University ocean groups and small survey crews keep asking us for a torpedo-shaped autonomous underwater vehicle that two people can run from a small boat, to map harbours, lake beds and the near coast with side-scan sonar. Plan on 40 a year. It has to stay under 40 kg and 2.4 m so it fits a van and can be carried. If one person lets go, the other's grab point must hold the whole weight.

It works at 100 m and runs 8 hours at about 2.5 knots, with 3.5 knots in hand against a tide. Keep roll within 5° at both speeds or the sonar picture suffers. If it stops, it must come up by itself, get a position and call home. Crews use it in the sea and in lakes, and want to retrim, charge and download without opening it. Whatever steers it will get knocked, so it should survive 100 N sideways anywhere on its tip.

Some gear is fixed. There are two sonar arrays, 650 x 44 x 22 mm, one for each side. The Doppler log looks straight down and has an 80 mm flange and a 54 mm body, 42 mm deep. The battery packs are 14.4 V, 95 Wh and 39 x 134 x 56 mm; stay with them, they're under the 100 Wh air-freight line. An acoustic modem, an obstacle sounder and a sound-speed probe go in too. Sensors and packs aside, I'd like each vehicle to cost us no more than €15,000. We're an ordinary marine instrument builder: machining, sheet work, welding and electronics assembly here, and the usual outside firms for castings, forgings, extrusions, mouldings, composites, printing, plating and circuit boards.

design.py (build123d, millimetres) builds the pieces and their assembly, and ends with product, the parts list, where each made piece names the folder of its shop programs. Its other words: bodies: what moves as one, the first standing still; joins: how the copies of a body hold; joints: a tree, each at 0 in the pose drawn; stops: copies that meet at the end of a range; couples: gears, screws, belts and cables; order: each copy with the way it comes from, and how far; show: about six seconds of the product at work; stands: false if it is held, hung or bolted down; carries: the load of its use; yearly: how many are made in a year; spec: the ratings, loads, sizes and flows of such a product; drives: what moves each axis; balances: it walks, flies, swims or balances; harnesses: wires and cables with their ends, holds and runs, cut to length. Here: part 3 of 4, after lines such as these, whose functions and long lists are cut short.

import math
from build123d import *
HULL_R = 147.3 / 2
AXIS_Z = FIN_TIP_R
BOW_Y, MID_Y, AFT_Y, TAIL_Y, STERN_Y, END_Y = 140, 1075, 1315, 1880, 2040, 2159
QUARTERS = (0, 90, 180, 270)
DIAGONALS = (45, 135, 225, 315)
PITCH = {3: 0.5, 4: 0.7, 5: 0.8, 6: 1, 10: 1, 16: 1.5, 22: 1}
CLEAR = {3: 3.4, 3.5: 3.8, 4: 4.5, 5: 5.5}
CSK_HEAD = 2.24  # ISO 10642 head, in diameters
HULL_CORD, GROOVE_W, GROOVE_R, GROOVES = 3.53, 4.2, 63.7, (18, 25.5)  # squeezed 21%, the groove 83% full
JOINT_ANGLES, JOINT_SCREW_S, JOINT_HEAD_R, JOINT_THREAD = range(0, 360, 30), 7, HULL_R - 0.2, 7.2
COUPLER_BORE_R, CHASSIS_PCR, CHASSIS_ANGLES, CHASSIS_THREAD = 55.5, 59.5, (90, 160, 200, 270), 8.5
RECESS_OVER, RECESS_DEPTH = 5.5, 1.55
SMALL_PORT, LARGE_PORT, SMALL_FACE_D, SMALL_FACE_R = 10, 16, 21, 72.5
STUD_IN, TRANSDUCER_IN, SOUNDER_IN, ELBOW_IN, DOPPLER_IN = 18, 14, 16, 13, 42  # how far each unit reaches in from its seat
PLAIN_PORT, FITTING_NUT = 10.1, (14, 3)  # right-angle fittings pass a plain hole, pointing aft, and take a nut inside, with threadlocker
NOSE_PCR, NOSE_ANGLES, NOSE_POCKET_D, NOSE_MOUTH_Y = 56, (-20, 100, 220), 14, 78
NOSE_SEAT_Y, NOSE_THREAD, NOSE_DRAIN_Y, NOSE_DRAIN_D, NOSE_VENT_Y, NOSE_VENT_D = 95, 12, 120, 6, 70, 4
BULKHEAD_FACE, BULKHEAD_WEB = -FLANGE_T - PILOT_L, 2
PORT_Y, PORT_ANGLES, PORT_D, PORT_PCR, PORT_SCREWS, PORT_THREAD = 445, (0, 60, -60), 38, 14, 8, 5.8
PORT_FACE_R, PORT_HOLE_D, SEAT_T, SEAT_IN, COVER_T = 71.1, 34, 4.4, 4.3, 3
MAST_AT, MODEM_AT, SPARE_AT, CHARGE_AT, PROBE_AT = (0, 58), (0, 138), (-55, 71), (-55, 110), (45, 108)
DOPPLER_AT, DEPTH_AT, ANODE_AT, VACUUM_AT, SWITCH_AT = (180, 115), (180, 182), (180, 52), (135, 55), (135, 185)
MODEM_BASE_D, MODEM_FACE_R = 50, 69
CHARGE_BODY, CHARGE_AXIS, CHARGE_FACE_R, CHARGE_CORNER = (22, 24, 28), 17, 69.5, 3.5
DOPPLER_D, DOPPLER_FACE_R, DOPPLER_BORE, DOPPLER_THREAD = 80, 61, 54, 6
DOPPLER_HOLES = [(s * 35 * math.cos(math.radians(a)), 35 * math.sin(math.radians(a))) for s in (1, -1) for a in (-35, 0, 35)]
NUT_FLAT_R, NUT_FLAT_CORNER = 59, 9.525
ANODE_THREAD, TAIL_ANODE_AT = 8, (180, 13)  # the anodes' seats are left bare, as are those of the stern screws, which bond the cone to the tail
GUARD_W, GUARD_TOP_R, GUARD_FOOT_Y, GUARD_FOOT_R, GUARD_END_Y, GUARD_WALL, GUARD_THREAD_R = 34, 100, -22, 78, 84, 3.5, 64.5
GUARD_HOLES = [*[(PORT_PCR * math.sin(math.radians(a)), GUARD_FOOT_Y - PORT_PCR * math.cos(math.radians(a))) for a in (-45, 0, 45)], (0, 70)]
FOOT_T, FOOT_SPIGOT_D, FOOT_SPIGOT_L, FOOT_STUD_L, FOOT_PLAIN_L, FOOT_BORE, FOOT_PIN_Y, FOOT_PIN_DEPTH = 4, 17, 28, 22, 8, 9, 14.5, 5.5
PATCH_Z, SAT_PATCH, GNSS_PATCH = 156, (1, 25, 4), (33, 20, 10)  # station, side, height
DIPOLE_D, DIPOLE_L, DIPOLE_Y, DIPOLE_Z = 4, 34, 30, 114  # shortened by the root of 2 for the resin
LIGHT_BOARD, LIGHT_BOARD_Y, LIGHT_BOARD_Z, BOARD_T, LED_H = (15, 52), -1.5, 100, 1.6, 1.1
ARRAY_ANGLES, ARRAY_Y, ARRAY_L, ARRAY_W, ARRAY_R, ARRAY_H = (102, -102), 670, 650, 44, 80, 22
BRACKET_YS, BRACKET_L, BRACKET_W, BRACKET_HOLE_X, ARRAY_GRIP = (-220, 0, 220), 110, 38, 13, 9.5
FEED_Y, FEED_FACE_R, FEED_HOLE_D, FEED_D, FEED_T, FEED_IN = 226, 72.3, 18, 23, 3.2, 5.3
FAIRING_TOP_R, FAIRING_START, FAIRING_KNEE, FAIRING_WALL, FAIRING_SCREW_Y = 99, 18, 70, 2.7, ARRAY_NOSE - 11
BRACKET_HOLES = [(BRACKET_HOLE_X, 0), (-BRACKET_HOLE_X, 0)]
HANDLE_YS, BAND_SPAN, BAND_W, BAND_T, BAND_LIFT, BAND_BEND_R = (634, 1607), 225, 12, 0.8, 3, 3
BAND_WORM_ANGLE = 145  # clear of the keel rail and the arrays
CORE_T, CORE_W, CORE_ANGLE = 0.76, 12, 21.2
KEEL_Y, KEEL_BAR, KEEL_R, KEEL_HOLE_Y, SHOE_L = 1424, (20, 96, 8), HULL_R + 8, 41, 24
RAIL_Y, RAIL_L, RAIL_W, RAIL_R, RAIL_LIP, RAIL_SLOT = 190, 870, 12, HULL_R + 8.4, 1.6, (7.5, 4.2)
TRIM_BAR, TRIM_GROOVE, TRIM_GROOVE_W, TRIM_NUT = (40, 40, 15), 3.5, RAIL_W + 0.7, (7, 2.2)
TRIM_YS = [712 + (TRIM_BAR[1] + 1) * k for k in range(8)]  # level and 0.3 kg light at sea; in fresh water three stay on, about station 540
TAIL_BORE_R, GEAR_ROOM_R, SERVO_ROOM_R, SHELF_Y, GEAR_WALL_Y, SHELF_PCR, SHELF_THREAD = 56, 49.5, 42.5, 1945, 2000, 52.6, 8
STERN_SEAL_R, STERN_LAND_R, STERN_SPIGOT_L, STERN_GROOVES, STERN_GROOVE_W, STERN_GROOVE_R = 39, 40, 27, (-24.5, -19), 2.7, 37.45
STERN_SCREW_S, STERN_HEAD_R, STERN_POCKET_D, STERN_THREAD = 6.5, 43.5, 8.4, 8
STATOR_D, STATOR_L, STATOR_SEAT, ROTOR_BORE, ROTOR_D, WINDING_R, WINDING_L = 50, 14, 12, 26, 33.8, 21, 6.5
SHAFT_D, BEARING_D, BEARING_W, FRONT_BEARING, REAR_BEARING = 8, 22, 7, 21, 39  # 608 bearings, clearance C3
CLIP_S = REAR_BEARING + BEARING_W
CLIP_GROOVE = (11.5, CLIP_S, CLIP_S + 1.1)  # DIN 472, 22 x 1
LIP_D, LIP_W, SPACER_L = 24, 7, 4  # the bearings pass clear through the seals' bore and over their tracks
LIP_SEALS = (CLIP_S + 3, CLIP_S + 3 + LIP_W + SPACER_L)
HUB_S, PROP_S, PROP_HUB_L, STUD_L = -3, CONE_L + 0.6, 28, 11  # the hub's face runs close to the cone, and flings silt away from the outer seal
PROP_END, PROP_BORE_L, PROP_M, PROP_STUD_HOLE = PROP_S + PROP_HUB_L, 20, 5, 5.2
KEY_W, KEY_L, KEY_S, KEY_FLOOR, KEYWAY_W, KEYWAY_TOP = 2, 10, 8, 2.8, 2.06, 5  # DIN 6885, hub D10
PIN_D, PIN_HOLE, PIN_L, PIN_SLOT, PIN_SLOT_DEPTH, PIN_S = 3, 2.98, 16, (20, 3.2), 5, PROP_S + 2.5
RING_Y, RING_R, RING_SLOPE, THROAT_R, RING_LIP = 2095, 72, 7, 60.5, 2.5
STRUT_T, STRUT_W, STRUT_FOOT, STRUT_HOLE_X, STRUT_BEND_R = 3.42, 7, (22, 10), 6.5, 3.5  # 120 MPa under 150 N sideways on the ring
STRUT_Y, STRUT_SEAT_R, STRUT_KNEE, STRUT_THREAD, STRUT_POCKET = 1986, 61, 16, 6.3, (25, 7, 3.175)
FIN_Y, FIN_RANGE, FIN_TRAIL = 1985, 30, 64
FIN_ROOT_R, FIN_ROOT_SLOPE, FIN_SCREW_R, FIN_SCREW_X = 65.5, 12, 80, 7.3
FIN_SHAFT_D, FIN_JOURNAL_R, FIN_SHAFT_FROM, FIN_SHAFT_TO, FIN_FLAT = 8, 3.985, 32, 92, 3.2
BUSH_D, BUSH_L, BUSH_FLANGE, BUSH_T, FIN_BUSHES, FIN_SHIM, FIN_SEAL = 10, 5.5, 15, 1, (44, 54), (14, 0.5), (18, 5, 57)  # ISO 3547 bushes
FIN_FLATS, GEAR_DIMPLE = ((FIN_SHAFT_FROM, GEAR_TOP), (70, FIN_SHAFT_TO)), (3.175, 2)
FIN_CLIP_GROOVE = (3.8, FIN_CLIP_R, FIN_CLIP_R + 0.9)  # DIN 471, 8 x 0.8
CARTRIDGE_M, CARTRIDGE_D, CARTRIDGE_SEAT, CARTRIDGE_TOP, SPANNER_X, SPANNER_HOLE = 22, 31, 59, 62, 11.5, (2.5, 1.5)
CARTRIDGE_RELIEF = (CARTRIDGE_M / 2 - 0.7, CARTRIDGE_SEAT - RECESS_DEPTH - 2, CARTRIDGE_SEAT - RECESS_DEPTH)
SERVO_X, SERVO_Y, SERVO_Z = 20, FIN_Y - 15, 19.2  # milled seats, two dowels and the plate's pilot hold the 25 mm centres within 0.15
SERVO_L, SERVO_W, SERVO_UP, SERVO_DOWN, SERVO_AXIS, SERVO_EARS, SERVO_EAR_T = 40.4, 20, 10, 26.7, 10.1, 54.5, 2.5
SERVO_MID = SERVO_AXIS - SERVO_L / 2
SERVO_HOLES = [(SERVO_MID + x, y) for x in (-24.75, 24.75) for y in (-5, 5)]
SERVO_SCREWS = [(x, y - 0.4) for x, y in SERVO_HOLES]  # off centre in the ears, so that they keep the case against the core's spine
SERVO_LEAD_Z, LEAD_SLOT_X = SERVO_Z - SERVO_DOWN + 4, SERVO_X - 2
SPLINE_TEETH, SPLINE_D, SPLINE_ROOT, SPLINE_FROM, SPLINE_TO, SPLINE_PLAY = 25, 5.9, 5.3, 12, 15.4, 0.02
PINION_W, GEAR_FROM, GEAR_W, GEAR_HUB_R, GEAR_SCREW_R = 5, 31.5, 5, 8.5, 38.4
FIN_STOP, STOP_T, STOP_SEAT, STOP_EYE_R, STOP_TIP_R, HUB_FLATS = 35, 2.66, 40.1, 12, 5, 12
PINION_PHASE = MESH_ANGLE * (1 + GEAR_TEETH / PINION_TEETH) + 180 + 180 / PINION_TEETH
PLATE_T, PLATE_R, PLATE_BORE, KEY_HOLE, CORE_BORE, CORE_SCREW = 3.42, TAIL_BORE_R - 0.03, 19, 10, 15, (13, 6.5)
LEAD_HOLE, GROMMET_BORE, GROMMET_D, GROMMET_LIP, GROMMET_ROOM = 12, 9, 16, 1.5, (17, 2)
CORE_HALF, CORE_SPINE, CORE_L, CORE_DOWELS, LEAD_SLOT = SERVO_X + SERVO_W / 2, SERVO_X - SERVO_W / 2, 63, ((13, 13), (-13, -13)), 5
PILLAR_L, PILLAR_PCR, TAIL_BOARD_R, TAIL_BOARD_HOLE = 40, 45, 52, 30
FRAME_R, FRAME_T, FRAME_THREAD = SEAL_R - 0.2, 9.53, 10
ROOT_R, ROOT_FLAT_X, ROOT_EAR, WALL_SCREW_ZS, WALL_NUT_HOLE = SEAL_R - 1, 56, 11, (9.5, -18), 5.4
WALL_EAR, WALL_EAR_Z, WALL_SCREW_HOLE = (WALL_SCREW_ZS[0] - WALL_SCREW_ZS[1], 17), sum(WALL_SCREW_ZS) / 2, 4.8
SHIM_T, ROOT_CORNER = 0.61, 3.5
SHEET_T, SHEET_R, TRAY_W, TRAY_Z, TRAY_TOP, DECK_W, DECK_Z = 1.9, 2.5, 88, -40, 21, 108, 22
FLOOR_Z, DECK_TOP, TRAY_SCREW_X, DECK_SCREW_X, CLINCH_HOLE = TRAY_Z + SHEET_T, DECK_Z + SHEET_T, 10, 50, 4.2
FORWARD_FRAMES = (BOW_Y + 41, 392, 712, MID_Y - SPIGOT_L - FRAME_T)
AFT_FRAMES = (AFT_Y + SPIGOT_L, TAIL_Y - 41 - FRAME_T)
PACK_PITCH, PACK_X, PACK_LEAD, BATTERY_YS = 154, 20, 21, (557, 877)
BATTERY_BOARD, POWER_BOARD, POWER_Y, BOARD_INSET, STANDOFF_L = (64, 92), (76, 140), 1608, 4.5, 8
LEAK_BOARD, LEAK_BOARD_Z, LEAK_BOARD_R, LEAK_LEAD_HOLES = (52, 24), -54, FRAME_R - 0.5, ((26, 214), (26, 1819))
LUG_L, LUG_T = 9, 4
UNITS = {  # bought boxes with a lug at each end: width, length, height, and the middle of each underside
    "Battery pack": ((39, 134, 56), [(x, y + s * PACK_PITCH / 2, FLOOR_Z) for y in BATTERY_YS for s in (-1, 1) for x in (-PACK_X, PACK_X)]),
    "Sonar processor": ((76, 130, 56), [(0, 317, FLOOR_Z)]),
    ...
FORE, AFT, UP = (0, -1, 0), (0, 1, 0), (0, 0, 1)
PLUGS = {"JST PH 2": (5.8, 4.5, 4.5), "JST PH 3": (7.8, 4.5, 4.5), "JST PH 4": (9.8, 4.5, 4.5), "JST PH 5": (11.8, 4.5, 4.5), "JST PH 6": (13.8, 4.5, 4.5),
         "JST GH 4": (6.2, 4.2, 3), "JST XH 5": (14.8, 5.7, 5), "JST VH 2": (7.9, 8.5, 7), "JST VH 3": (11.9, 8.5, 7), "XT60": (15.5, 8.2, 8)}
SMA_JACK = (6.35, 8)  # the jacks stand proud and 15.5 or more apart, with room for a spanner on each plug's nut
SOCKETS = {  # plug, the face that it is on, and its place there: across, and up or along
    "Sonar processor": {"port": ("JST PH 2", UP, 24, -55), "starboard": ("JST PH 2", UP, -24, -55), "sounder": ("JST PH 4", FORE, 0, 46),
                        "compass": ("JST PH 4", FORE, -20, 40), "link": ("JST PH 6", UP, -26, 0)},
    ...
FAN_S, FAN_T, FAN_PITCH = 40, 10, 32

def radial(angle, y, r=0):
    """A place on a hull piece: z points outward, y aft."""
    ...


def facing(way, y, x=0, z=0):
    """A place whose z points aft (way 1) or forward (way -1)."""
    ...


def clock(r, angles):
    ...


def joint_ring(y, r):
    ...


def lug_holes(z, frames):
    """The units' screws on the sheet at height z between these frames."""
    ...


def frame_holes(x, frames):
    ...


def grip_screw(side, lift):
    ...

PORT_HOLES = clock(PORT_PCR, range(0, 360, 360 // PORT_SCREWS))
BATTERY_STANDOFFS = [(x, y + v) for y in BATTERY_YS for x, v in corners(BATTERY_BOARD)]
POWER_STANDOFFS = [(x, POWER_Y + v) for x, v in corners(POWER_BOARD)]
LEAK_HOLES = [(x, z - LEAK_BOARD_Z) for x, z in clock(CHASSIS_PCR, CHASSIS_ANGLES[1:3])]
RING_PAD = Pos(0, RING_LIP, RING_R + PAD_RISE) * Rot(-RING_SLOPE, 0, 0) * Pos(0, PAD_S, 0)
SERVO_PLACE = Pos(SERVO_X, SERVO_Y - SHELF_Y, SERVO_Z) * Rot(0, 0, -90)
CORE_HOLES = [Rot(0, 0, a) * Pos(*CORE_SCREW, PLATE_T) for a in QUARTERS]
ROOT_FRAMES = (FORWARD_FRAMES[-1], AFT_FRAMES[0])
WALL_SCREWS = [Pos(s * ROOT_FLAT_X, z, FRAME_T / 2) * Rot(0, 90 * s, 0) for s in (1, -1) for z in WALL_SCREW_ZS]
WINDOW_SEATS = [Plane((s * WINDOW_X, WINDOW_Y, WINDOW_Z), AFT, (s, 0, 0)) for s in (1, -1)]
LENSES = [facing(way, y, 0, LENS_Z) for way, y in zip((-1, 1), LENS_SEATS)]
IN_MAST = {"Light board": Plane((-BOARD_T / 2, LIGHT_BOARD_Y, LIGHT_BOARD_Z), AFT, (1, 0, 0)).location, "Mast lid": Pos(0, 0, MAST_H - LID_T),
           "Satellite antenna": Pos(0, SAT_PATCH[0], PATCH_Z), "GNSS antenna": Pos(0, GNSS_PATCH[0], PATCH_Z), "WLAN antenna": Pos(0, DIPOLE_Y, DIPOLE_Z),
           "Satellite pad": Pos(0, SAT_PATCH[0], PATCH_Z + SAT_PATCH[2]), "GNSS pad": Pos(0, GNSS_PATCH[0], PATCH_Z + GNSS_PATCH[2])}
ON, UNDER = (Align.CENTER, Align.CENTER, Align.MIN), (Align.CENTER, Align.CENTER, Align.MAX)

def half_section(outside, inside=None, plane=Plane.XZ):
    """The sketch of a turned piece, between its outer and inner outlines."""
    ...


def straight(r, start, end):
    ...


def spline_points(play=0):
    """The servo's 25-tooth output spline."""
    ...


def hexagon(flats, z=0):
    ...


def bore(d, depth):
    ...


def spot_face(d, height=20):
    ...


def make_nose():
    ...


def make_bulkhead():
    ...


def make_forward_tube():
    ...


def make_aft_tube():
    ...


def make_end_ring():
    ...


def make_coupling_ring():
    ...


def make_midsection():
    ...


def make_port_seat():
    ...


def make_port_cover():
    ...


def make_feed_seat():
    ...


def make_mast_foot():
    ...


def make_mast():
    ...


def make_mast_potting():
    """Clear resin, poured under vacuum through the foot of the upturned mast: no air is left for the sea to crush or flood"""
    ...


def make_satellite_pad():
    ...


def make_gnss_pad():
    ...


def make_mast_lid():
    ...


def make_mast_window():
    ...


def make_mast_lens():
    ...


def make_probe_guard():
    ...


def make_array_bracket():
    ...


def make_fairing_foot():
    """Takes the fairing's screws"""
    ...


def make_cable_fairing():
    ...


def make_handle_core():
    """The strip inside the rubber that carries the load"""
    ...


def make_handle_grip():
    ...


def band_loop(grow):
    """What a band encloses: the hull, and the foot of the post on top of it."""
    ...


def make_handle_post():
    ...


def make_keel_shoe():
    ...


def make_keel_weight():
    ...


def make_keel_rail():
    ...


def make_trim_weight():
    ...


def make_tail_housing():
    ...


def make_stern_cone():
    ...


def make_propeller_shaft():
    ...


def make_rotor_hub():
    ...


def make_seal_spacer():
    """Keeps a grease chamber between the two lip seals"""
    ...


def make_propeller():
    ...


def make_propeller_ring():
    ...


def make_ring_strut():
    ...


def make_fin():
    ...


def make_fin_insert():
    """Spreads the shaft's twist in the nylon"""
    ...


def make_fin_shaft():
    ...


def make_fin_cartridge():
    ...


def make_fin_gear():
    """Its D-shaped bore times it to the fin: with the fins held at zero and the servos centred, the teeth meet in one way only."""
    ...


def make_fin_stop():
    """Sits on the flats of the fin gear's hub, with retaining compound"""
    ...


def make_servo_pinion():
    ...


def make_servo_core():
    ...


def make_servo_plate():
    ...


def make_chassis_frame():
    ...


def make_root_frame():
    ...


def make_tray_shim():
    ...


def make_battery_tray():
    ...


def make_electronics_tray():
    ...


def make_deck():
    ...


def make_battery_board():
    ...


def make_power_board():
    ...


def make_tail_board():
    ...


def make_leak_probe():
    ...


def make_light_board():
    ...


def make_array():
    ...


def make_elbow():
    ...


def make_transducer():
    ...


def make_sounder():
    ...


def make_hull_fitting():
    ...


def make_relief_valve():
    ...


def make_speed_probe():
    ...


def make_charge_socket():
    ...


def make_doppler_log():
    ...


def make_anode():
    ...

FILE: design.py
def make_band():
    with BuildPart() as band:
        extrude(band_loop(BAND_T) - band_loop(0), BAND_W / 2, both=True)
        worm = radial(BAND_WORM_ANGLE, 0, HULL_R + 0.2)
        with Locations(worm):  # worm housing
            Box(16, BAND_W + 2, 9, align=ON)
        extrude(worm * Pos(8, 0, 4.8) * Rot(0, 90, 0) * hexagon(7), 6)
    return band.part


def socket_plane(name, socket):
    """The face of a unit that a socket stands on: z is the way out, x the row of pins."""
    (_, length, height), (_, way, x, v) = UNITS[name][0], SOCKETS[name][socket]
    return Plane((x, v, height) if way == UP else (x, way[1] * length / 2, v), (1, 0, 0), way)

def make_unit(name):
    width, length, height = UNITS[name][0]
    with BuildPart() as unit:
        Box(width, length, height, align=ON)
        if name == "Battery pack":
            fillet(unit.edges().filter_by(Axis.Y), 8)
        else:
            chamfer(unit.edges().filter_by(Axis.Y), 1)
        with BuildSketch():
            RectangleRounded(16, length + 2 * LUG_L, 3)
            with Locations((0, length / 2 + 5), (0, -length / 2 - 5)):
                Circle(CLEAR[3] / 2, mode=Mode.SUBTRACT)
        extrude(amount=LUG_T)
        for socket, (plug, *_) in SOCKETS.get(name, {}).items():
            with Locations(socket_plane(name, socket)):
                if plug == "SMA":
                    Cylinder(SMA_JACK[0] / 2, SMA_JACK[1], align=ON)
                    continue
                across, high, deep = PLUGS[plug]
                Box(across + 0.4, high + 0.4, deep + 0.2, align=UNDER, mode=Mode.SUBTRACT)
                if plug == "XT60":
                    with GridLocations(7.2, 0, 2, 1):
                        Cylinder(3.5 / 2, deep + 0.2, align=UNDER)
        if name == "Computer":  # heat sink under the fan
            with Locations((0, -8, height)):
                with GridLocations(FAN_PITCH / 5, 0, 11, 1):
                    Box(2.4, 86, 2, align=UNDER, mode=Mode.SUBTRACT)
            with Locations((0, 0, height)):
                with GridLocations(FAN_PITCH, FAN_PITCH, 2, 2):
                    bore(3, 8)
    return unit.part


def make_fan():
    with BuildPart() as fan:
        with BuildSketch():
            RectangleRounded(FAN_S, FAN_S, 3)
            Circle(18.7, mode=Mode.SUBTRACT)
            Circle(10.5)
            with GridLocations(FAN_PITCH, FAN_PITCH, 2, 2):
                Circle(3.5 / 2, mode=Mode.SUBTRACT)
        extrude(amount=FAN_T)
        with Locations(*[Rot(0, 0, 360 / 7 * k) * Pos(14, 0, FAN_T / 2) * Rot(40, 0, 0) for k in range(7)]):
            Box(9.8, 10, 0.8)
    return fan.part


def make_patch(patch):
    with BuildPart() as antenna:
        Box(patch[1], patch[1], patch[2], align=ON)
        chamfer(antenna.edges().filter_by(Axis.Z), 1.5)
    return antenna.part


def make_dipole():
    with BuildPart() as antenna:
        Cylinder(DIPOLE_D / 2, DIPOLE_L, align=ON)
    return antenna.part


def make_servo_case():
    with BuildPart() as case:
        with Locations((SERVO_MID, 0, SERVO_UP)):
            Box(SERVO_L, SERVO_W, SERVO_UP + SERVO_DOWN, align=UNDER)
        fillet(case.edges().filter_by(Axis.Z), 1)
        with BuildSketch():
            with Locations((SERVO_MID, 0)):
                RectangleRounded(SERVO_EARS, SERVO_W, 1.6)
            with Locations(*SERVO_HOLES):
                Circle(4.4 / 2, mode=Mode.SUBTRACT)
        extrude(amount=SERVO_EAR_T)
        with BuildSketch(Plane.XY.offset(SERVO_UP)):
            Circle(6.5)
            with Locations((-8, 0)):
                Circle(5)
        extrude(amount=1.6)
        with Locations((0, 0, SERVO_UP - 0.4)):
            spot_face(SPLINE_D + 0.1)
    return case.part


def make_servo_output():
    with BuildPart() as output:
        revolve(half_section(straight(SPLINE_D / 2, SERVO_UP - 0.4, SPLINE_FROM)))
        with BuildSketch(Plane.XY.offset(SPLINE_FROM)):
            Polygon(*spline_points(), align=None)
        extrude(amount=SPLINE_TO - SPLINE_FROM)
        with Locations((0, 0, SPLINE_TO)):
            bore(3, 4.8)
    return output.part


def make_stator():
    with BuildPart() as stator:
        revolve(half_section([(22.2, -4), (23.4, -2.8), (23.4, 0), *straight(STATOR_D / 2, 0, STATOR_L), (23.4, STATOR_L), (23.4, STATOR_L + WINDING_L)],
                             [(18.8, -4), (18.8, 0), *straight(17.5, 0, STATOR_L), (18.8, STATOR_L), (18.8, STATOR_L + WINDING_L)]))
        with PolarLocations(17.5, 18):
            Box(2.4, 1.2, STATOR_L, align=ON, mode=Mode.SUBTRACT)
    return stator.part


# ================================================================ standard parts
def make_ring(bore_d, outer_d, width, start=0):
    with BuildPart() as ring:
        revolve(half_section(straight(outer_d / 2, start, start + width), straight(bore_d / 2, start, start + width)))
    return ring.part


def make_outer_ring(inner_d, outer_d, width):
    """A ball bearing's outer ring with its balls and sunken shields."""
    rim = outer_d * 0.44
    with BuildPart() as ring:
        revolve(half_section(straight(outer_d / 2, 0, width), [(rim, 0), (rim, 0.2), *straight(inner_d / 2 + 0.04, 0.2, width - 0.2), (rim, width - 0.2), (rim, width)]))
    return ring.part


def make_flanged_bush():
    with BuildPart() as bush:
        revolve(half_section([(BUSH_D / 2 - 0.2, BUSH_T - BUSH_L), *straight(BUSH_D / 2, BUSH_T - BUSH_L + 0.6, 0), *straight(BUSH_FLANGE / 2, 0, BUSH_T)],
                             [*straight(FIN_SHAFT_D / 2, BUSH_T - BUSH_L, BUSH_T / 2), (FIN_SHAFT_D / 2 + BUSH_T / 2, BUSH_T)]))
    return bush.part


def make_lip_seal(shaft_d, outer_d, width):
    r, outer = shaft_d / 2, outer_d / 2
    with BuildPart() as seal:
        with BuildSketch(Plane.XZ):
            Polygon((r + 0.6, 0), (outer, 0), (outer, width), (outer - 1.2, width), (outer - 1.2, 1.5), (r + 1.8, 1.5), (r + 1.8, width - 0.6), (r + 0.4, width - 0.6),
                    (r - 0.15, width - 1.6), align=None)
        revolve(axis=Axis.Z)
    return seal.part


def make_grommet(sheet):
    outside = [*straight(GROMMET_D / 2, -GROMMET_LIP, 0), *straight(LEAD_HOLE / 2, 0, sheet), *straight(GROMMET_D / 2, sheet, sheet + GROMMET_LIP)]
    with BuildPart() as grommet:
        revolve(half_section(outside, straight(GROMMET_BORE / 2, -GROMMET_LIP, sheet + GROMMET_LIP)))
    return grommet.part


def make_o_ring(bore_d, cord):
    with BuildPart() as ring:
        Torus((bore_d + cord) / 2, cord / 2)
    return ring.part


def make_circlip(inner_r, outer_r, lug_r, lug, thick):
    with BuildPart() as clip:
        with BuildSketch():
            Circle(outer_r)
            Circle(inner_r, mode=Mode.SUBTRACT)
            Rectangle(lug, outer_r, align=(Align.CENTER, Align.MIN), mode=Mode.SUBTRACT)
            with Locations(*clock(lug_r, (-30, 30))):
                Circle(lug / 2)
                Circle(lug / 4, mode=Mode.SUBTRACT)
        extrude(amount=thick)
    return clip.part


def make_screw(standard, d, length):
    r = d / 2
    head = {"ISO10642": [(r, r * (1 - CSK_HEAD)), (r * CSK_HEAD, 0)],
            "ISO7380": [(r, 0), (0.95 * d, 0), (0.95 * d, 0.08 * d), (0.4 * d, 0.55 * d, d)],
            "ISO4762": [(r, 0), (0.75 * d + 0.5, 0), (0.75 * d + 0.5, 0.9 * d), (0.68 * d + 0.45, d)],
            "TAPPING": [(r, 0), (0.95 * d, 0), (0.95 * d, 0.48 * d), (0.64 * d, 0.83 * d, d)],
            "ISO4026": [(r, 0)]}[standard]
    tip = [(0.2 * r, -length), (r, 0.8 * d - length)] if standard == "TAPPING" else [(0.77 * r, -length), (r, 0.12 * d - length)]
    key = {"ISO4762": {3: 2.5, 4: 3, 5: 4}, "ISO4026": {3: 1.5}}.get(standard, {3: 2, 3.5: 2.5, 4: 2.5, 5: 3})[d]
    with BuildPart() as screw:
        revolve(half_section(tip + head))
        extrude(hexagon(key, head[-1][1]), -0.4 * d, mode=Mode.SUBTRACT)
    return screw.part


def make_nut(d, flats, body, height):
    with BuildPart() as nut:
        extrude(hexagon(flats), body)
        Cylinder(0.45 * flats, height, align=ON)
        spot_face(d)
    return nut.part


def make_square_nut():
    with BuildPart() as nut:
        Box(TRIM_NUT[0], *TRIM_NUT, align=UNDER)
        bore(4, TRIM_NUT[1])
    return nut.part


def make_clinch_nut(d, hole, body_d, height):
    with BuildPart() as nut:
        revolve(half_section([*straight(hole / 2, -0.9, 0), *straight(body_d / 2, 0, height)], straight(d / 2, -0.9, height)))
    return nut.part


def make_pillar():
    with BuildPart() as pillar:
        extrude(hexagon(5.5), PILLAR_L)
        with Locations((0, 0, 8), (0, 0, PILLAR_L)):
            bore(3, 8)
    return pillar.part


def make_pin(length):
    with BuildPart() as pin:
        Cylinder(PIN_D / 2, length, align=ON)
        chamfer(pin.edges().filter_by(GeomType.CIRCLE), 0.3)
    return pin.part


def make_key():
    with BuildPart() as key:
        with BuildSketch():
            SlotOverall(KEY_L, KEY_W)
        extrude(amount=KEY_W)
    return key.part


# ================================================================ where the copies stand
def hull(y, x=0, z=0):
    return Pos(x, y, AXIS_Z + z)


def spread(places, points, z=0):
    return [place * Pos(x, y, z) for place in places for x, y in points]


def lifted(places, z):
    return [place * Pos(0, 0, z) for place in places]


HULL, MID, STERN, ABOUT, FLIP = hull(0), hull(MID_Y), hull(STERN_Y), Rot(0, 0, 180), Rot(0, 180, 0)
SHAFT, WINDING_END = STERN * facing(1, 0), STERN * facing(-1, STATOR_SEAT - STATOR_L - WINDING_L)
FINS = [HULL * radial(a, FIN_Y) for a in QUARTERS]
SERVOS = [hull(SHELF_Y) * Rot(0, a, 0) * SERVO_PLACE for a in QUARTERS]
OUTPUTS = [servo * Rot(0, 0, 90 + PINION_PHASE) for servo in SERVOS]
PLATE = HULL * facing(-1, SHELF_Y)
PILLARS = spread([PLATE], clock(PILLAR_PCR, DIAGONALS), PLATE_T)
STRUTS = [HULL * radial(a, STRUT_Y, STRUT_SEAT_R) for a in DIAGONALS]
STRUT_HOLES = [(STRUT_HOLE_X, 0), (-STRUT_HOLE_X, 0)]
RING_INSERTS = spread([hull(RING_Y) * Rot(0, a, 0) * RING_PAD for a in DIAGONALS], STRUT_HOLES)
FOOT = MID * radial(*MAST_AT, PORT_FACE_R)
MAST = FOOT * Pos(0, 0, FOOT_T)
PORT_SEATS = [HULL * radial(a, PORT_Y, PORT_FACE_R) for a in PORT_ANGLES]
COVERS = [*lifted(PORT_SEATS, SEAT_T), MID * radial(*SPARE_AT, PORT_FACE_R)]
FEEDS = [HULL * radial(a, FEED_Y) for a in ARRAY_ANGLES]
ELBOWS = lifted(FEEDS, FEED_FACE_R + FEED_T)
FAIRING_FEET = spread(FEEDS, [(0, FAIRING_SCREW_Y)])
ARRAYS = [HULL * radial(a, ARRAY_Y, ARRAY_R) for a in ARRAY_ANGLES]
BRACKETS = [HULL * radial(a, ARRAY_Y + y) for a in ARRAY_ANGLES for y in BRACKET_YS]
CHARGE = MID * radial(*CHARGE_AT, CHARGE_FACE_R)
PROBE, DEPTH, VACUUM, SWITCH, ANODE = (MID * radial(*at, SMALL_FACE_R) for at in (PROBE_AT, DEPTH_AT, VACUUM_AT, SWITCH_AT, ANODE_AT))
TRANSDUCER, DOPPLER, SOUNDER = MID * radial(*MODEM_AT, MODEM_FACE_R), MID * radial(*DOPPLER_AT, DOPPLER_FACE_R), hull(BOW_Y) * facing(-1, BULKHEAD_FACE)
POSTS = [hull(y) * turn for y in HANDLE_YS for turn in (ABOUT, Location())]
SHOES = [HULL * radial(180, KEEL_Y) * turn for turn in (ABOUT, Location())]
SPIGOTS = [(BOW_Y, 1), (MID_Y, -1), (MID_Y, 1), (AFT_Y, -1), (AFT_Y, 1), (TAIL_Y, -1)]
LEAK_PROBES = [place * facing(-1, 0, 0, LEAK_BOARD_Z) for place in (hull(FORWARD_FRAMES[0] + FRAME_T) * ABOUT, hull(AFT_FRAMES[-1]))]
ROOTS = [HULL * facing(-1, y + FRAME_T) for y in ROOT_FRAMES]
WALLS = [root * screw for root in ROOTS for screw in WALL_SCREWS]
ANODES = [ANODE, hull(TAIL_Y) * radial(*TAIL_ANODE_AT, SMALL_FACE_R)]
TRIMS = [HULL * radial(180, y, RAIL_R) for y in TRIM_YS]
SHEETS = ((FLOOR_Z, FORWARD_FRAMES), (DECK_TOP, FORWARD_FRAMES), (FLOOR_Z, AFT_FRAMES))
LUGS = [spread([HULL], lug_holes(z, frames), z) for z, frames in SHEETS]
STANDOFFS = [*spread([HULL], BATTERY_STANDOFFS, DECK_Z), *spread([HULL], POWER_STANDOFFS, TRAY_Z)]
FAN = HULL * Pos(UNITS["Computer"][1][0]) * Pos(0, 0, UNITS["Computer"][0][2])

AT = {
    **{name: [HULL * Pos(spot) for spot in spots] for name, (_, spots) in UNITS.items()},
    "Nose": [HULL], "Bulkhead": [hull(BOW_Y)], "Forward tube": [hull(BOW_Y)], "Midsection": [MID], "Aft tube": [hull(AFT_Y)],
    "End ring": [hull(BOW_Y), MID * ABOUT, hull(AFT_Y), hull(TAIL_Y) * ABOUT], "Coupling ring": [MID * ABOUT, hull(AFT_Y)],
    "Hull O-ring": [HULL * facing(way, y + way * (s + GROOVE_W / 2)) for y, way in SPIGOTS for s in GROOVES],
    "Joint screw": [HULL * place for y, way in SPIGOTS for place in joint_ring(y + way * JOINT_SCREW_S, JOINT_HEAD_R)],
    "Nose screw": [HULL * facing(-1, NOSE_SEAT_Y, x, z) for x, z in clock(NOSE_PCR, NOSE_ANGLES)], "Obstacle sounder": [SOUNDER],
    "Port seat": PORT_SEATS, "Port cover": COVERS, "Port screw": spread(COVERS, PORT_HOLES, COVER_T),
    "Large port O-ring": lifted([*COVERS, FOOT, TRANSDUCER, SOUNDER], -RECESS_DEPTH / 2),
    "Small port O-ring": lifted([*ELBOWS, CHARGE, PROBE, DEPTH, VACUUM, SWITCH], -RECESS_DEPTH / 2),
    "Feed seat": lifted(FEEDS, FEED_FACE_R), "Sonar penetrator": ELBOWS, "Cable fairing": FEEDS,
    "Fairing foot": FAIRING_FEET, "Fairing screw": spread(FAIRING_FEET, BRACKET_HOLES, FAIRING_TOP_R),
    "Array bracket": BRACKETS, "Side-scan array": ARRAYS, "Array screw": spread(BRACKETS, BRACKET_HOLES, ARRAY_R + ARRAY_GRIP),
    "Mast foot": [FOOT], "Mast dowel": [FOOT * Pos(0, FOOT_PIN_Y, -4.5)], "Mast nut": [MID * radial(*MAST_AT, NUT_FLAT_R) * FLIP],
    "Mast": [MAST], "Mast potting": [MAST], "Mast lens": [MAST * seat for seat in LENSES], "Mast window": [MAST * seat.location for seat in WINDOW_SEATS],
    **{name: [MAST * place] for name, place in IN_MAST.items()},
    "Fitting nut": [place * FLIP for place in (*lifted(FEEDS, FEED_FACE_R - FEED_IN), *[MID * radial(*at, NUT_FLAT_R) for at in (CHARGE_AT, PROBE_AT)],
                                               MID * radial(*CHARGE_AT, NUT_FLAT_R - FITTING_NUT[1]))],
    "Modem transducer": [TRANSDUCER], "Sound-speed probe": [PROBE], "Probe collar": [PROBE * facing(1, 31, 0, 14)],
    "Probe guard": [MID * radial(*PROBE_AT)], "Guard screw": spread([MID * radial(*PROBE_AT)], GUARD_HOLES, GUARD_FOOT_R),
    "Charge socket": [CHARGE], "Locking sleeve": [CHARGE * facing(1, 22, 0, CHARGE_AXIS)], "Depth sensor": [DEPTH], "Vacuum plug": [VACUUM], "Magnetic switch": [SWITCH],
    "Doppler log": [DOPPLER], "Doppler O-ring": lifted([DOPPLER], -RECESS_DEPTH / 2), "Doppler screw": spread([DOPPLER], DOPPLER_HOLES, 5),
    "Anode": ANODES, "Anode screw": lifted(ANODES, 6),
    "Handle grip": [hull(y) for y in HANDLE_YS], "Handle core": [hull(y) for y in HANDLE_YS], "Handle post": POSTS, "Band": spread(POSTS, [(0, BAND_SPAN / 2)]),
    "Handle screw": [post * grip_screw(1, CORE_T / 2) for post in POSTS],
    "Keel shoe": SHOES, "Shoe insert": spread(SHOES, [(0, KEEL_HOLE_Y)], KEEL_R), "Keel weight": [HULL * radial(180, KEEL_Y, KEEL_R)],
    "Keel screw": spread(SHOES, [(0, KEEL_HOLE_Y)], KEEL_R + KEEL_BAR[2]),

    "Tail housing": [hull(TAIL_Y)], "Stern cone": [STERN], "Stern O-ring": [STERN * facing(-1, s + STERN_GROOVE_W / 2) for s in STERN_GROOVES[::-1]],
    "Stern screw": [STERN * radial(a, -STERN_SCREW_S, STERN_HEAD_R) for a in DIAGONALS],
    "Motor stator": [STERN * facing(-1, STATOR_SEAT)], "Motor rotor": [STERN * facing(-1, STATOR_SEAT)], "Propeller shaft": [SHAFT], "Rotor hub": [SHAFT],
    "Rotor key": [SHAFT * Pos(KEY_FLOOR, 0, KEY_S) * Rot(0, 90, 0)],
    **dict.fromkeys(("Shaft bearing inner", "Shaft bearing outer"), [SHAFT * Pos(0, 0, s) for s in (FRONT_BEARING, REAR_BEARING)]),
    "Bore circlip": lifted([SHAFT], CLIP_S), "Shaft seal": [SHAFT * Pos(0, 0, s) for s in LIP_SEALS], "Seal spacer": lifted([SHAFT], LIP_SEALS[0] + LIP_W),
    "Drive pin": [SHAFT * Pos(-PIN_L / 2, 0, PIN_S) * Rot(0, 90, 0)], "Propeller": lifted([SHAFT], PROP_S),
    "Shaft washer": [STERN * facing(-1, HUB_S)], "Shaft nut": [STERN * facing(-1, HUB_S - 1.6)],
    "Propeller washer": lifted([SHAFT], PROP_END), "Propeller nut": lifted([SHAFT], PROP_END + 1),
    "Propeller ring": [hull(RING_Y)], "Ring insert": RING_INSERTS, "Ring screw": lifted(RING_INSERTS, STRUT_T), "Ring strut": STRUTS, "Strut screw": spread(STRUTS, STRUT_HOLES, STRUT_T),
    "Top fin": FINS[:1], "Fin": FINS[1:], "Fin screw": [fin * Pos(FIN_SCREW_X, 0, FIN_SCREW_R) * Rot(0, 90, 0) for fin in FINS],
    "Fin insert": FINS, "Fin shaft": FINS, "Fin cartridge": FINS, "Fin gear": FINS, "Gear screw": [fin * facing(-1, GEAR_DIMPLE[1] - FIN_FLAT - 8, 0, GEAR_SCREW_R) for fin in FINS],
    "Fin bush": [fin * Pos(0, 0, z) * turn for fin in FINS for z, turn in zip(FIN_BUSHES, (FLIP, Location()))], "Fin shim": lifted(FINS, FIN_BUSHES[1] + BUSH_T),
    "Fin stop": lifted(FINS, STOP_SEAT), "Fin circlip": lifted(FINS, FIN_CLIP_GROOVE[1]), "Fin seal": lifted(FINS, FIN_SEAL[2]), "Cartridge O-ring": lifted(FINS, CARTRIDGE_SEAT - RECESS_DEPTH / 2),
    "Servo case": SERVOS, "Servo output": OUTPUTS, "Servo pinion": lifted(OUTPUTS, SPLINE_FROM), "Servo screw": spread(SERVOS, SERVO_SCREWS, SERVO_EAR_T),
    "Pinion washer": lifted(OUTPUTS, SPLINE_FROM + PINION_W), "Pinion screw": lifted(OUTPUTS, SPLINE_FROM + PINION_W + 0.8),
    "Servo core": [hull(SHELF_Y)], "Servo plate": [PLATE], "Core screw": [PLATE * hole for hole in CORE_HOLES], "Core dowel": spread([PLATE], CORE_DOWELS, -5),
    "Plate screw": spread([PLATE], clock(SHELF_PCR, QUARTERS), PLATE_T), "Pillar": PILLARS, "Pillar screw": [place * FLIP for place in lifted(PILLARS, -PLATE_T)],
    "Tail board": lifted([PLATE], PLATE_T + PILLAR_L), "Plate grommet": spread([PLATE * Rot(0, 0, a) for a in QUARTERS], [(SERVO_X, SERVO_LEAD_Z)]),

    "Chassis frame": [*[HULL * facing(-1, y + FRAME_T) for y in FORWARD_FRAMES[:-1]], hull(AFT_FRAMES[-1]) * ABOUT * facing(-1, 0)],
    "Tray shim": [Plane((x, y + FRAME_T / 2, AXIS_Z + WALL_EAR_Z), UP, (1, 0, 0)).location for y in ROOT_FRAMES for x in (TRAY_W / 2, -TRAY_W / 2 - SHIM_T)],
    "Root frame": ROOTS, "Wall screw": WALLS, "Wall nut": [place * FLIP for place in lifted(WALLS, TRAY_W / 2 - SHEET_T - ROOT_FLAT_X)],
    "Battery tray": [hull(FORWARD_FRAMES[0], 0, TRAY_Z)], "Deck": [hull(FORWARD_FRAMES[1], 0, DECK_Z)], "Electronics tray": [hull(AFT_FRAMES[0], 0, TRAY_Z)],
    "Tray screw": spread([HULL], frame_holes(TRAY_SCREW_X, FORWARD_FRAMES + AFT_FRAMES), FLOOR_Z), "Deck screw": spread([HULL], frame_holes(DECK_SCREW_X, FORWARD_FRAMES[1:]), DECK_TOP),
    "Chassis screw": [HULL * facing(way, y, x, z) for y, way in ((FORWARD_FRAMES[-1], -1), (AFT_FRAMES[0] + FRAME_T, 1)) for x, z in clock(CHASSIS_PCR, CHASSIS_ANGLES)],
    "Clinch nut": [place * FLIP for lugs in LUGS for place in lifted(lugs, -SHEET_T)], "Unit screw": [place for lugs in LUGS for place in lifted(lugs, LUG_T)],
    "Tray grommet": spread([HULL], LEAK_LEAD_HOLES, TRAY_Z), "Standoff": STANDOFFS, "Board screw": [*lifted(STANDOFFS, STANDOFF_L + BOARD_T), *lifted(PILLARS, PILLAR_L + BOARD_T)],
    "Battery board": [hull(y, 0, DECK_Z + STANDOFF_L) for y in BATTERY_YS], "Power board": [hull(POWER_Y, 0, TRAY_Z + STANDOFF_L)],
    "Leak probe": LEAK_PROBES, "Probe screw": [place * FLIP for place in spread(LEAK_PROBES, LEAK_HOLES, -FRAME_T)], "Probe nut": spread(LEAK_PROBES, LEAK_HOLES, BOARD_T),
    "Fan": [FAN], "Fan screw": spread([FAN], [(i * FAN_PITCH / 2, j * FAN_PITCH / 2) for i in (1, -1) for j in (1, -1)], FAN_T),
    "Keel rail": [HULL * radial(180, RAIL_Y)], "Trim nut": lifted(TRIMS, -RAIL_LIP), **dict.fromkeys(("Trim weight", "Trim screw"), lifted(TRIMS, TRIM_BAR[2] - TRIM_GROOVE)),
}

SCREWS = {  # all of A4 stainless, with medium threadlocker where they go into metal: standard, thread, length
    "Joint screw": ("ISO10642", 4, 12), "Nose screw": ("ISO4762", 5, 50), "Port screw": ("ISO10642", 3, 8), "Fairing screw": ("ISO10642", 3, 25),
    "Array screw": ("ISO4762", 4, 16), "Guard screw": ("ISO10642", 3, 12), "Doppler screw": ("ISO7380", 3, 10), "Anode screw": ("ISO10642", 4, 12),
    "Handle screw": ("ISO7380", 5, 10), "Keel screw": ("ISO10642", 4, 14), "Stern screw": ("ISO7380", 4, 10), "Ring screw": ("ISO7380", 3, 8),
    "Strut screw": ("ISO7380", 3, 8), "Fin screw": ("ISO10642", 3, 10), "Gear screw": ("ISO4026", 3, 8), "Servo screw": ("TAPPING", 3.5, 9.5),
    "Pinion screw": ("ISO7380", 3, 6), "Core screw": ("TAPPING", 3.5, 13), "Plate screw": ("ISO4762", 3, 10), "Pillar screw": ("ISO4762", 3, 10),
    "Tray screw": ("ISO7380", 3, 10), "Deck screw": ("ISO7380", 3, 8), "Chassis screw": ("ISO4762", 4, 16), "Unit screw": ("ISO7380", 3, 8),
    "Board screw": ("ISO7380", 3, 6), "Probe screw": ("ISO7380", 4, 20), "Fan screw": ("ISO7380", 3, 16), "Trim screw": ("ISO10642", 4, 16),
    "Wall screw": ("ISO4762", 4, 16),
}
O_RINGS = {  # nitrile: bore, cord
    "Hull O-ring": (126.59, HULL_CORD), "Stern O-ring": (74.5, 2), "Doppler O-ring": (DOPPLER_BORE, 2),
    "Cartridge O-ring": (CARTRIDGE_M, 2), "Large port O-ring": (LARGE_PORT, 2), "Small port O-ring": (SMALL_PORT, 2),
}


def copies(name, piece):
    return [place * piece for place in AT[name]]


def screws(name):
    return copies(name, make_screw(*SCREWS[name]))


def o_rings(name):
    return copies(name, make_o_ring(*O_RINGS[name]))


def units(name):
    return copies(name, make_unit(name))


if __name__ == "__main__":
    assembly = Compound(children=[
        *copies("Nose", make_nose()),  # Nose
        *copies("Bulkhead", make_bulkhead()),  # Bulkhead
        *copies("Forward tube", make_forward_tube()),  # Forward tube
        *copies("Midsection", make_midsection()),  # Midsection
        *copies("Aft tube", make_aft_tube()),  # Aft tube
        *copies("End ring", make_end_ring()),  # End ring
        *copies("Coupling ring", make_coupling_ring()),  # Coupling ring
        *copies("Port seat", make_port_seat()),  # Port seat
        *copies("Port cover", make_port_cover()),  # Port cover
        *copies("Feed seat", make_feed_seat()),  # Feed seat
        *copies("Cable fairing", make_cable_fairing()),  # Cable fairing
        *copies("Array bracket", make_array_bracket()),  # Array bracket
        *copies("Mast foot", make_mast_foot()),  # Mast foot
        *copies("Mast", make_mast()),  # Mast
        *copies("Mast lid", make_mast_lid()),  # Mast lid
        *copies("Mast lens", make_mast_lens()),  # Mast lens
        *copies("Mast window", make_mast_window()),  # Mast window
        *copies("Light board", make_light_board()),  # Light board
        *copies("Probe guard", make_probe_guard()),  # Probe guard
        *copies("Handle grip", make_handle_grip()),  # Handle grip
        *copies("Handle core", make_handle_core()),  # Handle core
        *copies("Handle post", make_handle_post()),  # Handle post
        *copies("Keel shoe", make_keel_shoe()),  # Keel shoe
        *copies("Keel weight", make_keel_weight()),  # Keel weight
        *copies("Tail housing", make_tail_housing()),  # Tail housing
        *copies("Stern cone", make_stern_cone()),  # Stern cone
        *copies("Propeller shaft", make_propeller_shaft()),  # Propeller shaft
        *copies("Rotor hub", make_rotor_hub()),  # Rotor hub
        *copies("Seal spacer", make_seal_spacer()),  # Seal spacer
        *copies("Propeller", make_propeller()),  # Propeller
        *copies("Propeller ring", make_propeller_ring()),  # Propeller ring
        *copies("Ring strut", make_ring_strut()),  # Ring strut
        *copies("Top fin", make_fin()),  # Top fin
        *copies("Fin", make_fin()),  # Fin
        *copies("Fin insert", make_fin_insert()),  # Fin insert

        *copies("Fin shaft", make_fin_shaft()),  # Fin shaft
        *copies("Fin cartridge", make_fin_cartridge()),  # Fin cartridge
        *copies("Fin gear", make_fin_gear()),  # Fin gear
        *copies("Servo pinion", make_servo_pinion()),  # Servo pinion
        *copies("Servo core", make_servo_core()),  # Servo core
        *copies("Servo plate", make_servo_plate()),  # Servo plate
        *copies("Tail board", make_tail_board()),  # Tail board
        *copies("Chassis frame", make_chassis_frame()),  # Chassis frame
        *copies("Root frame", make_root_frame()),  # Root frame
        *copies("Battery tray", make_battery_tray()),  # Battery tray
        *copies("Deck", make_deck()),  # Deck
        *copies("Electronics tray", make_electronics_tray()),  # Electronics tray
        *copies("Battery board", make_battery_board()),  # Battery board
        *copies("Power board", make_power_board()),  # Power board
        *copies("Leak probe", make_leak_probe()),  # Leak probe
        *copies("Trim weight", make_trim_weight()),  # Trim weight
        *copies("Keel rail", make_keel_rail()),  # Keel rail
        *copies("Satellite pad", make_satellite_pad()),  # Satellite pad
        *copies("GNSS pad", make_gnss_pad()),  # GNSS pad
        *copies("Fairing foot", make_fairing_foot()),  # Fairing foot
        *copies("Fin stop", make_fin_stop()),  # Fin stop
        *copies("Tray shim", make_tray_shim()),  # Tray shim
        *units("Battery pack"),  # Battery pack
        *units("Sonar processor"),  # Sonar processor
        *units("Compass"),  # Compass
        *units("Desiccant"),  # Desiccant
        *units("Radio unit"),  # Radio unit
        *units("Acoustic modem"),  # Acoustic modem
        *units("Computer"),  # Computer
        *units("Drive converter"),  # Drive converter
        *units("Motor driver"),  # Motor driver
        *copies("Obstacle sounder", make_sounder()),  # Obstacle sounder
        *copies("Sonar penetrator", make_elbow()),  # Sonar penetrator
        *copies("Side-scan array", make_array()),  # Side-scan array
        *copies("Mast dowel", make_pin(8)),  # Mast dowel
        *copies("Mast nut", make_nut(16, 24, 8, 8)),  # Mast nut
        *copies("Satellite antenna", make_patch(SAT_PATCH)),  # Satellite antenna
        *copies("GNSS antenna", make_patch(GNSS_PATCH)),  # GNSS antenna
        *copies("WLAN antenna", make_dipole()),  # WLAN antenna
        *copies("Mast potting", make_mast_potting()),  # Mast potting
        *copies("Fitting nut", make_nut(SMALL_PORT, *FITTING_NUT, FITTING_NUT[1])),  # Fitting nut
        *copies("Trim nut", make_square_nut()),  # Trim nut
        *copies("Modem transducer", make_transducer()),  # Modem transducer
        *copies("Sound-speed probe", make_speed_probe()),  # Sound-speed probe
        *copies("Probe collar", make_ring(11, 16, 15)),  # Probe collar
        *copies("Charge socket", make_charge_socket()),  # Charge socket
        *copies("Locking sleeve", make_ring(15, 21, 20)),  # Locking sleeve
        *copies("Depth sensor", make_hull_fitting()),  # Depth sensor
        *copies("Vacuum plug", make_relief_valve()),  # Vacuum plug
        *copies("Magnetic switch", make_hull_fitting()),  # Magnetic switch
        *copies("Doppler log", make_doppler_log()),  # Doppler log
        *copies("Anode", make_anode()),  # Anode
        *copies("Band", make_band()),  # Band
        *copies("Shoe insert", make_ring(4, 5, 6, -6)),  # Shoe insert
        *copies("Motor stator", make_stator()),  # Motor stator
        *copies("Motor rotor", make_ring(ROTOR_BORE, ROTOR_D, STATOR_L)),  # Motor rotor
        *copies("Rotor key", make_key()),  # Rotor key
        *copies("Shaft bearing inner", make_ring(SHAFT_D, 12.5, BEARING_W)),  # Shaft bearing inner
        *copies("Shaft bearing outer", make_outer_ring(12.5, BEARING_D, BEARING_W)),  # Shaft bearing outer
        *copies("Bore circlip", make_circlip(9.3, CLIP_GROOVE[0], 9, 4, 1)),  # Bore circlip
        *copies("Shaft seal", make_lip_seal(SHAFT_D, LIP_D, LIP_W)),  # Shaft seal
        *copies("Drive pin", make_pin(PIN_L)),  # Drive pin
        *copies("Shaft washer", make_ring(6.4, 12, 1.6)),  # Shaft washer
        *copies("Shaft nut", make_nut(6, 10, 5.2, 7)),  # Shaft nut
        *copies("Propeller washer", make_ring(5.3, 10, 1)),  # Propeller washer
        *copies("Propeller nut", make_nut(PROP_M, 8, 4.7, 6.2)),  # Propeller nut
        *copies("Ring insert", make_ring(3, 4, 5, -5)),  # Ring insert
        *copies("Fin bush", make_flanged_bush()),  # Fin bush
        *copies("Fin shim", make_ring(FIN_SHAFT_D + 0.05, *FIN_SHIM)),  # Fin shim
        *copies("Core dowel", make_pin(8)),  # Core dowel
        *copies("Fin circlip", make_circlip(FIN_CLIP_GROOVE[0], 5.2, 5.6, 3, 0.8)),  # Fin circlip
        *copies("Fin seal", make_lip_seal(FIN_SHAFT_D, *FIN_SEAL[:2])),  # Fin seal
        *copies("Servo case", make_servo_case()),  # Servo case
        *copies("Servo output", make_servo_output()),  # Servo output
        *copies("Pinion washer", make_ring(3.2, 9, 0.8)),  # Pinion washer
        *copies("Pillar", make_pillar()),  # Pillar
        *copies("Plate grommet", make_grommet(PLATE_T)),  # Plate grommet
        *copies("Tray grommet", make_grommet(SHEET_T)),  # Tray grommet
        *copies("Clinch nut", make_clinch_nut(3, CLINCH_HOLE, 6.3, 1.5)),  # Clinch nut
        *copies("Wall nut", make_clinch_nut(4, WALL_NUT_HOLE, 7.9, 2)),  # Wall nut
        *copies("Standoff", make_ring(3, CLINCH_HOLE, STANDOFF_L)),  # Standoff
        *copies("Probe nut", make_nut(4, 7, 3.2, 5)),  # Probe nut
        *copies("Fan", make_fan()),  # Fan
        *o_rings("Hull O-ring"),  # Hull O-ring
        *o_rings("Large port O-ring"),  # Large port O-ring
        *o_rings("Small port O-ring"),  # Small port O-ring
        *o_rings("Doppler O-ring"),  # Doppler O-ring
        *o_rings("Stern O-ring"),  # Stern O-ring
        *o_rings("Cartridge O-ring"),  # Cartridge O-ring
        *screws("Joint screw"),  # Joint screw
        *screws("Nose screw"),  # Nose screw
        *screws("Port screw"),  # Port screw
        *screws("Fairing screw"),  # Fairing screw
        *screws("Array screw"),  # Array screw
        *screws("Guard screw"),  # Guard screw
        *screws("Doppler screw"),  # Doppler screw
        *screws("Anode screw"),  # Anode screw
        *screws("Handle screw"),  # Handle screw
        *screws("Keel screw"),  # Keel screw
        *screws("Stern screw"),  # Stern screw
        *screws("Ring screw"),  # Ring screw
        *screws("Strut screw"),  # Strut screw
        *screws("Fin screw"),  # Fin screw
        *screws("Gear screw"),  # Gear screw
        *screws("Servo screw"),  # Servo screw
        *screws("Pinion screw"),  # Pinion screw
        *screws("Core screw"),  # Core screw
        *screws("Plate screw"),  # Plate screw
        *screws("Pillar screw"),  # Pillar screw
        *screws("Tray screw"),  # Tray screw
        *screws("Deck screw"),  # Deck screw
        *screws("Chassis screw"),  # Chassis screw
        *screws("Unit screw"),  # Unit screw
        *screws("Board screw"),  # Board screw
        *screws("Probe screw"),  # Probe screw
        *screws("Fan screw"),  # Fan screw
        *screws("Trim screw"),  # Trim screw
        *screws("Wall screw"),  # Wall screw
    ])


# ================================================================ pieces
ALUMINIUM, SHEET_ALUMINIUM, STAINLESS, ACETAL, BRASS = "aluminium 6061-T6", "aluminium 5052-H32", "stainless steel 316", "acetal (POM)", "brass C360"
YELLOW, ORANGE, BLACK = "#f8dc2c paint", "#fb5412 paint", "black anodised"


def made(material, finish, *names):
    return {name: {"folder": name.lower().replace(" ", "_"), "material": material, "finish": finish} for name in names}


def bought(what, material, finish, grams, *threads):
    return {"bought": what, "material": material, "finish": finish, "grams": grams, "threads": list(threads)}


def thread(male, d, start, end, x=0, y=0):
    return {"male": male, "d": d, "pitch": PITCH[d], "from": [x, y, start], "to": [x, y, end]}


def xyz(place):
    return [round(v, 3) for v in place.position]


def outward(place):
    return [round(v, 5) + 0.0 for v in place.z_axis.direction]


SERVO, MOTOR = "hobby servo standard 55 g, metal gears, 1 N m, 180 degrees", "frameless brushless motor 48 V 170 W, 0.42 N m, stator 50 x 14, potted, with Hall sensors"
SPEED_PROBE, WET_SOCKET = "sound-speed probe 12 V 0.3 W, right-angle M10x1, 200 m", "wet-mate charge socket 24 V 10 A, right-angle M10x1, square body, with dummy plug"
PIECES = {
    **made(ACETAL, "#34333b plastic", "Nose"), **made(ALUMINIUM, YELLOW, "Forward tube", "Aft tube"),
    **made(ALUMINIUM, BLACK, "Bulkhead", "End ring", "Coupling ring", "Midsection", "Tail housing", "Stern cone", "Port seat", "Port cover", "Feed seat", "Array bracket", "Fin cartridge",
           "Handle post", "Fairing foot", "Fin insert"),
    **made(ALUMINIUM, "aluminium", "Rotor hub", "Root frame", "Servo plate"), **made(SHEET_ALUMINIUM, "aluminium", "Battery tray", "Electronics tray", "Deck", "Tray shim"),
    **made("aluminium 6063-T6", BLACK, "Keel rail"), **made("stainless spring steel 301", "stainless steel", "Handle core"),
    **made(STAINLESS, "stainless steel", "Mast foot", "Propeller shaft", "Fin shaft", "Fin stop", "Keel weight"), **made(STAINLESS, "black paint", "Ring strut", "Trim weight"),
    **made("PA12", ORANGE, "Mast", "Mast lid"), **made("PA12", YELLOW, "Fin", "Cable fairing", "Keel shoe"), "Top fin": {"folder": "fin", "material": "PA12", "finish": ORANGE},
    **made("PA12", "black plastic", "Propeller ring", "Probe guard"), **made("foam", "white plastic", "Satellite pad", "GNSS pad"),
    **made(ACETAL, "white plastic", "Chassis frame", "Servo core", "Seal spacer"), **made("acrylic", "clear", "Mast window", "Mast lens"),
    **made(BRASS, "brass", "Fin gear", "Servo pinion"), **made("phosphor bronze", "bronze", "Propeller"), **made("rubber EPDM", "black rubber", "Handle grip"),
    **made("FR4", "green", "Battery board", "Power board", "Tail board", "Leak probe", "Light board"),
    **{name: {"bought": f"{standard} {'' if standard == 'TAPPING' else 'M'}{d}x{length}", "material": STAINLESS, "finish": "stainless steel"} for name, (standard, d, length) in SCREWS.items()},
    **{name: {"bought": f"ORING {d}x{cord}", "material": "rubber NBR", "finish": "black rubber"} for name, (d, cord) in O_RINGS.items()},
    **{name: {"bought": what, "material": STAINLESS, "finish": "stainless steel"} for name, what in {
        "Mast dowel": "ISO2338 3x8", "Core dowel": "ISO2338 3x8", "Drive pin": "ISO2338 3x16", "Mast nut": "ISO4035 M16x1.5", "Shaft nut": "ISO7040 M6", "Probe nut": "ISO10511 M4",
        "Propeller nut": "ISO7040 M5", "Propeller washer": "ISO7089 M5",
        "Shaft washer": "ISO7089 M6", "Pinion washer": "ISO7093 M3", "Clinch nut": "CLINCH M3", "Wall nut": "CLINCH M4", "Standoff": "STANDOFF M3x8"}.items()},
    **{f"Shaft bearing {ring}": {"bought": "BEARING 608", "material": "stainless steel 420"} for ring in ("inner", "outer")},
    "Fin bush": bought("flanged composite bush 8 x 10 x 5.5, flange 15", "mild steel strip with sintered bronze and PTFE lining", "tin-plated steel", 1.9),
    "Fin shim": bought("shim ring DIN 988 8 x 14 x 0.5", "stainless spring steel 301", "stainless steel", 0.4),
    "Plate grommet": bought("rubber grommet, bore 9, for a 12 mm hole in 3.5 mm sheet", "rubber NBR", "black rubber", 0.7),
    "Tray grommet": bought("rubber grommet, bore 9, for a 12 mm hole in 2 mm sheet", "rubber NBR", "black rubber", 0.6),
    "Fitting nut": bought("thin panel nut M10x1, hexagon 14, 3 thick, brass", "brass", "nickel", 2.5, thread(False, SMALL_PORT, 0, FITTING_NUT[1])),
    "Trim nut": bought("thin square nut DIN 562 M4", STAINLESS, "stainless steel", 0.7, thread(False, 4, 0, -TRIM_NUT[1])),
    "Ring insert": {"bought": "INSERT M3x5"}, "Shoe insert": {"bought": "INSERT M4x6"},
    "Rotor key": bought("parallel key DIN6885 A 2 x 2 x 10, steel C45", "steel C45", "steel", 0.3),
    "Bore circlip": {**bought("bore circlip DIN 472 22 x 1, groove 23 x 1.1", "stainless spring steel 301", "stainless steel", 1), "flexible": True},
    "Fin circlip": {**bought("shaft circlip DIN 471 8 x 0.8, groove 7.6 x 0.9", "stainless spring steel 301", "stainless steel", 0.15), "flexible": True},
    "Shaft seal": bought("rotary pressure lip seal 8 x 24 x 7, stainless spring, 15 bar", "rubber NBR", "black rubber", 5.5),
    "Fin seal": bought("rotary pressure lip seal 8 x 18 x 5, stainless spring, 20 bar", "rubber NBR", "black rubber", 2.5),
    "Pillar": bought("brass hexagon spacer M3 x 40, tapped at both ends", "brass", "brass", 8.2, thread(False, 3, 0, 8), thread(False, 3, PILLAR_L, PILLAR_L - 8)),
    "Band": {**bought("worm-drive hose clip DIN 3017 140-160 x 12, W5 stainless, black coated", STAINLESS, "black paint", 48), "flexible": True},
    "Servo case": bought(SERVO, "pa6, glass-filled", "black plastic", 53.8), "Servo output": bought(SERVO, "brass", "brass", 1.2, thread(False, 3, SPLINE_TO, SPLINE_TO - 4.8)),
    "Motor stator": bought(MOTOR, "laminated silicon steel, potted copper", "copper", 114), "Motor rotor": bought(MOTOR, "steel ring with neodymium magnets", "nickel", 49),
    "Battery pack": bought("lithium-ion battery pack 14.4 V 6.6 Ah 95 Wh, with protection, thermistor, SMBus gauge and 24 V charger", "ABS", "blue plastic", 650),
    "Computer": bought("embedded computer, dual-core 1.6 GHz, solid-state disk, watchdog, fused serial and Ethernet ports, two SMBus ports, 12 V 10 W", "aluminium", "dark grey paint", 620,
                       *[thread(False, 3, UNITS["Computer"][0][2], UNITS["Computer"][0][2] - 8, i * FAN_PITCH / 2, j * FAN_PITCH / 2) for i in (1, -1) for j in (1, -1)]),
    "Fan": bought("heat-sink fan 40 mm, 12 V 1 W", "pbt, glass-filled", "black plastic", 17),
    "Sonar processor": bought("side-scan sonar processor 12 V 10 W", "aluminium", "grey paint", 650),
    "Radio unit": bought("GNSS, satellite and WLAN radio unit 12 V 3 W, with Ethernet port and strobe output", "aluminium", "grey paint", 110),
    "Acoustic modem": bought("acoustic modem 12 V 4 W", "aluminium", "dark grey paint", 110),
    "Compass": bought("tilt-compensated compass module 12 V 0.3 W", "ABS", "black plastic", 20),
    "Desiccant": bought("silica gel canister 20 g", "PP", "white plastic", 30),
    "Drive converter": bought("DC-DC converter 14.4 V to 48 V 200 W, input limited to 15 A", "aluminium", "black paint", 160),
    "Motor driver": bought("brushless servo drive 48 V 5 A, 13 A peak, Hall inputs, current sensing, isolated serial port", "aluminium", "red paint", 170),
    "Side-scan array": bought("side-scan sonar transducer array 650 mm, potted, 200 m", "potted piezoceramic", "#3b383e plastic", 1400),
    "Sonar penetrator": bought("right-angle potted penetrator M10x1", STAINLESS, "stainless steel", 70, thread(True, 10, 0, -ELBOW_IN)),
    "Modem transducer": bought("acoustic modem transducer 25 kHz, M16x1.5", "potted piezoceramic", "black rubber", 210, thread(True, 16, 0, -TRANSDUCER_IN)),
    "Obstacle sounder": bought("obstacle echo sounder 200 kHz, 12 V 1 W, M16x1.5", "potted piezoceramic", "black plastic", 130, thread(True, 16, 0, -SOUNDER_IN)),
    "Doppler log": bought("four-beam Doppler velocity log 12 V 4 W, 200 m", "potted piezoceramic", "#3b383e plastic", 380),
    "Sound-speed probe": bought(SPEED_PROBE, "titanium grade 2", "stainless steel", 45, thread(True, 10, 0, -STUD_IN)), "Probe collar": bought(SPEED_PROBE, ACETAL, "#2f9df4 plastic", 2),
    "Charge socket": bought(WET_SOCKET, "glass-filled epoxy", "black plastic", 60, thread(True, 10, 0, -STUD_IN)), "Locking sleeve": bought(WET_SOCKET, ACETAL, "#c9a06a plastic", 4),
    "Depth sensor": bought("depth sensor 30 bar, M10x1", STAINLESS, "stainless steel", 18, thread(True, 10, 0, -STUD_IN)),
    "Vacuum plug": bought("vacuum port plug M10x1 with pressure-relief valve, opening at 0.7 bar from inside", STAINLESS, "stainless steel", 21, thread(True, 10, 0, -STUD_IN)),
    "Magnetic switch": bought("latching magnetic reed switch 30 V 0.5 A, M10x1", STAINLESS, "stainless steel", 16, thread(True, 10, 0, -STUD_IN)),
    "Anode": bought("zinc button anode 20 mm", "zinc", "zinc", 10),
    "Satellite antenna": bought("satellite patch antenna 1.6 GHz with ground plane, 25 x 25 x 4, tuned to order for a potted radome", "ceramic", "white plastic", 12),
    "GNSS antenna": bought("active GNSS patch antenna 20 x 20 x 10, limiter and SAW filter against 1616-1626 MHz ahead of its amplifier, tuned to order for a potted radome", "ceramic", "white plastic", 12),
    "WLAN antenna": bought("sleeve dipole antenna 4 x 34, cut for 2.4 GHz in polyurethane", "brass", "brass", 3),
    "Mast potting": bought("clear polyurethane potting resin", "polyurethane resin", "clear", 56),
}
PIECES["Fin cartridge"]["threads"] = [thread(True, CARTRIDGE_M, CARTRIDGE_RELIEF[1], FIN_BUSHES[0])]
PIECES["Tail housing"]["threads"] = [{"male": False, "d": CARTRIDGE_M, "pitch": PITCH[CARTRIDGE_M], "from": xyz(radial(a, FIN_Y - TAIL_Y, CARTRIDGE_SEAT - RECESS_DEPTH)),
                                      "to": xyz(radial(a, FIN_Y - TAIL_Y, GEAR_ROOM_R))} for a in QUARTERS]


# ================================================================ joins, bodies and joints
def names(name, *numbers):
    return [f"{name}-{k}" for k in numbers or range(1, len(AT[name]) + 1)]


def between(name, start, end):
    """The numbers of the copies that stand between two stations."""
    return [k for k, place in enumerate(AT[name], 1) if start <= place.position.Y <= end]


def nth(size, n):
    """The numbers of the n-th set of so many copies."""
    return range(size * (n - 1) + 1, size * n + 1)


FOUR = (1, 2, 3, 4)
FIN_NAMES = dict(zip(FOUR, ("upper rudder", "port plane", "lower rudder", "starboard plane")))
FIN_COPIES = dict(zip(FOUR, names("Top fin") + names("Fin")))
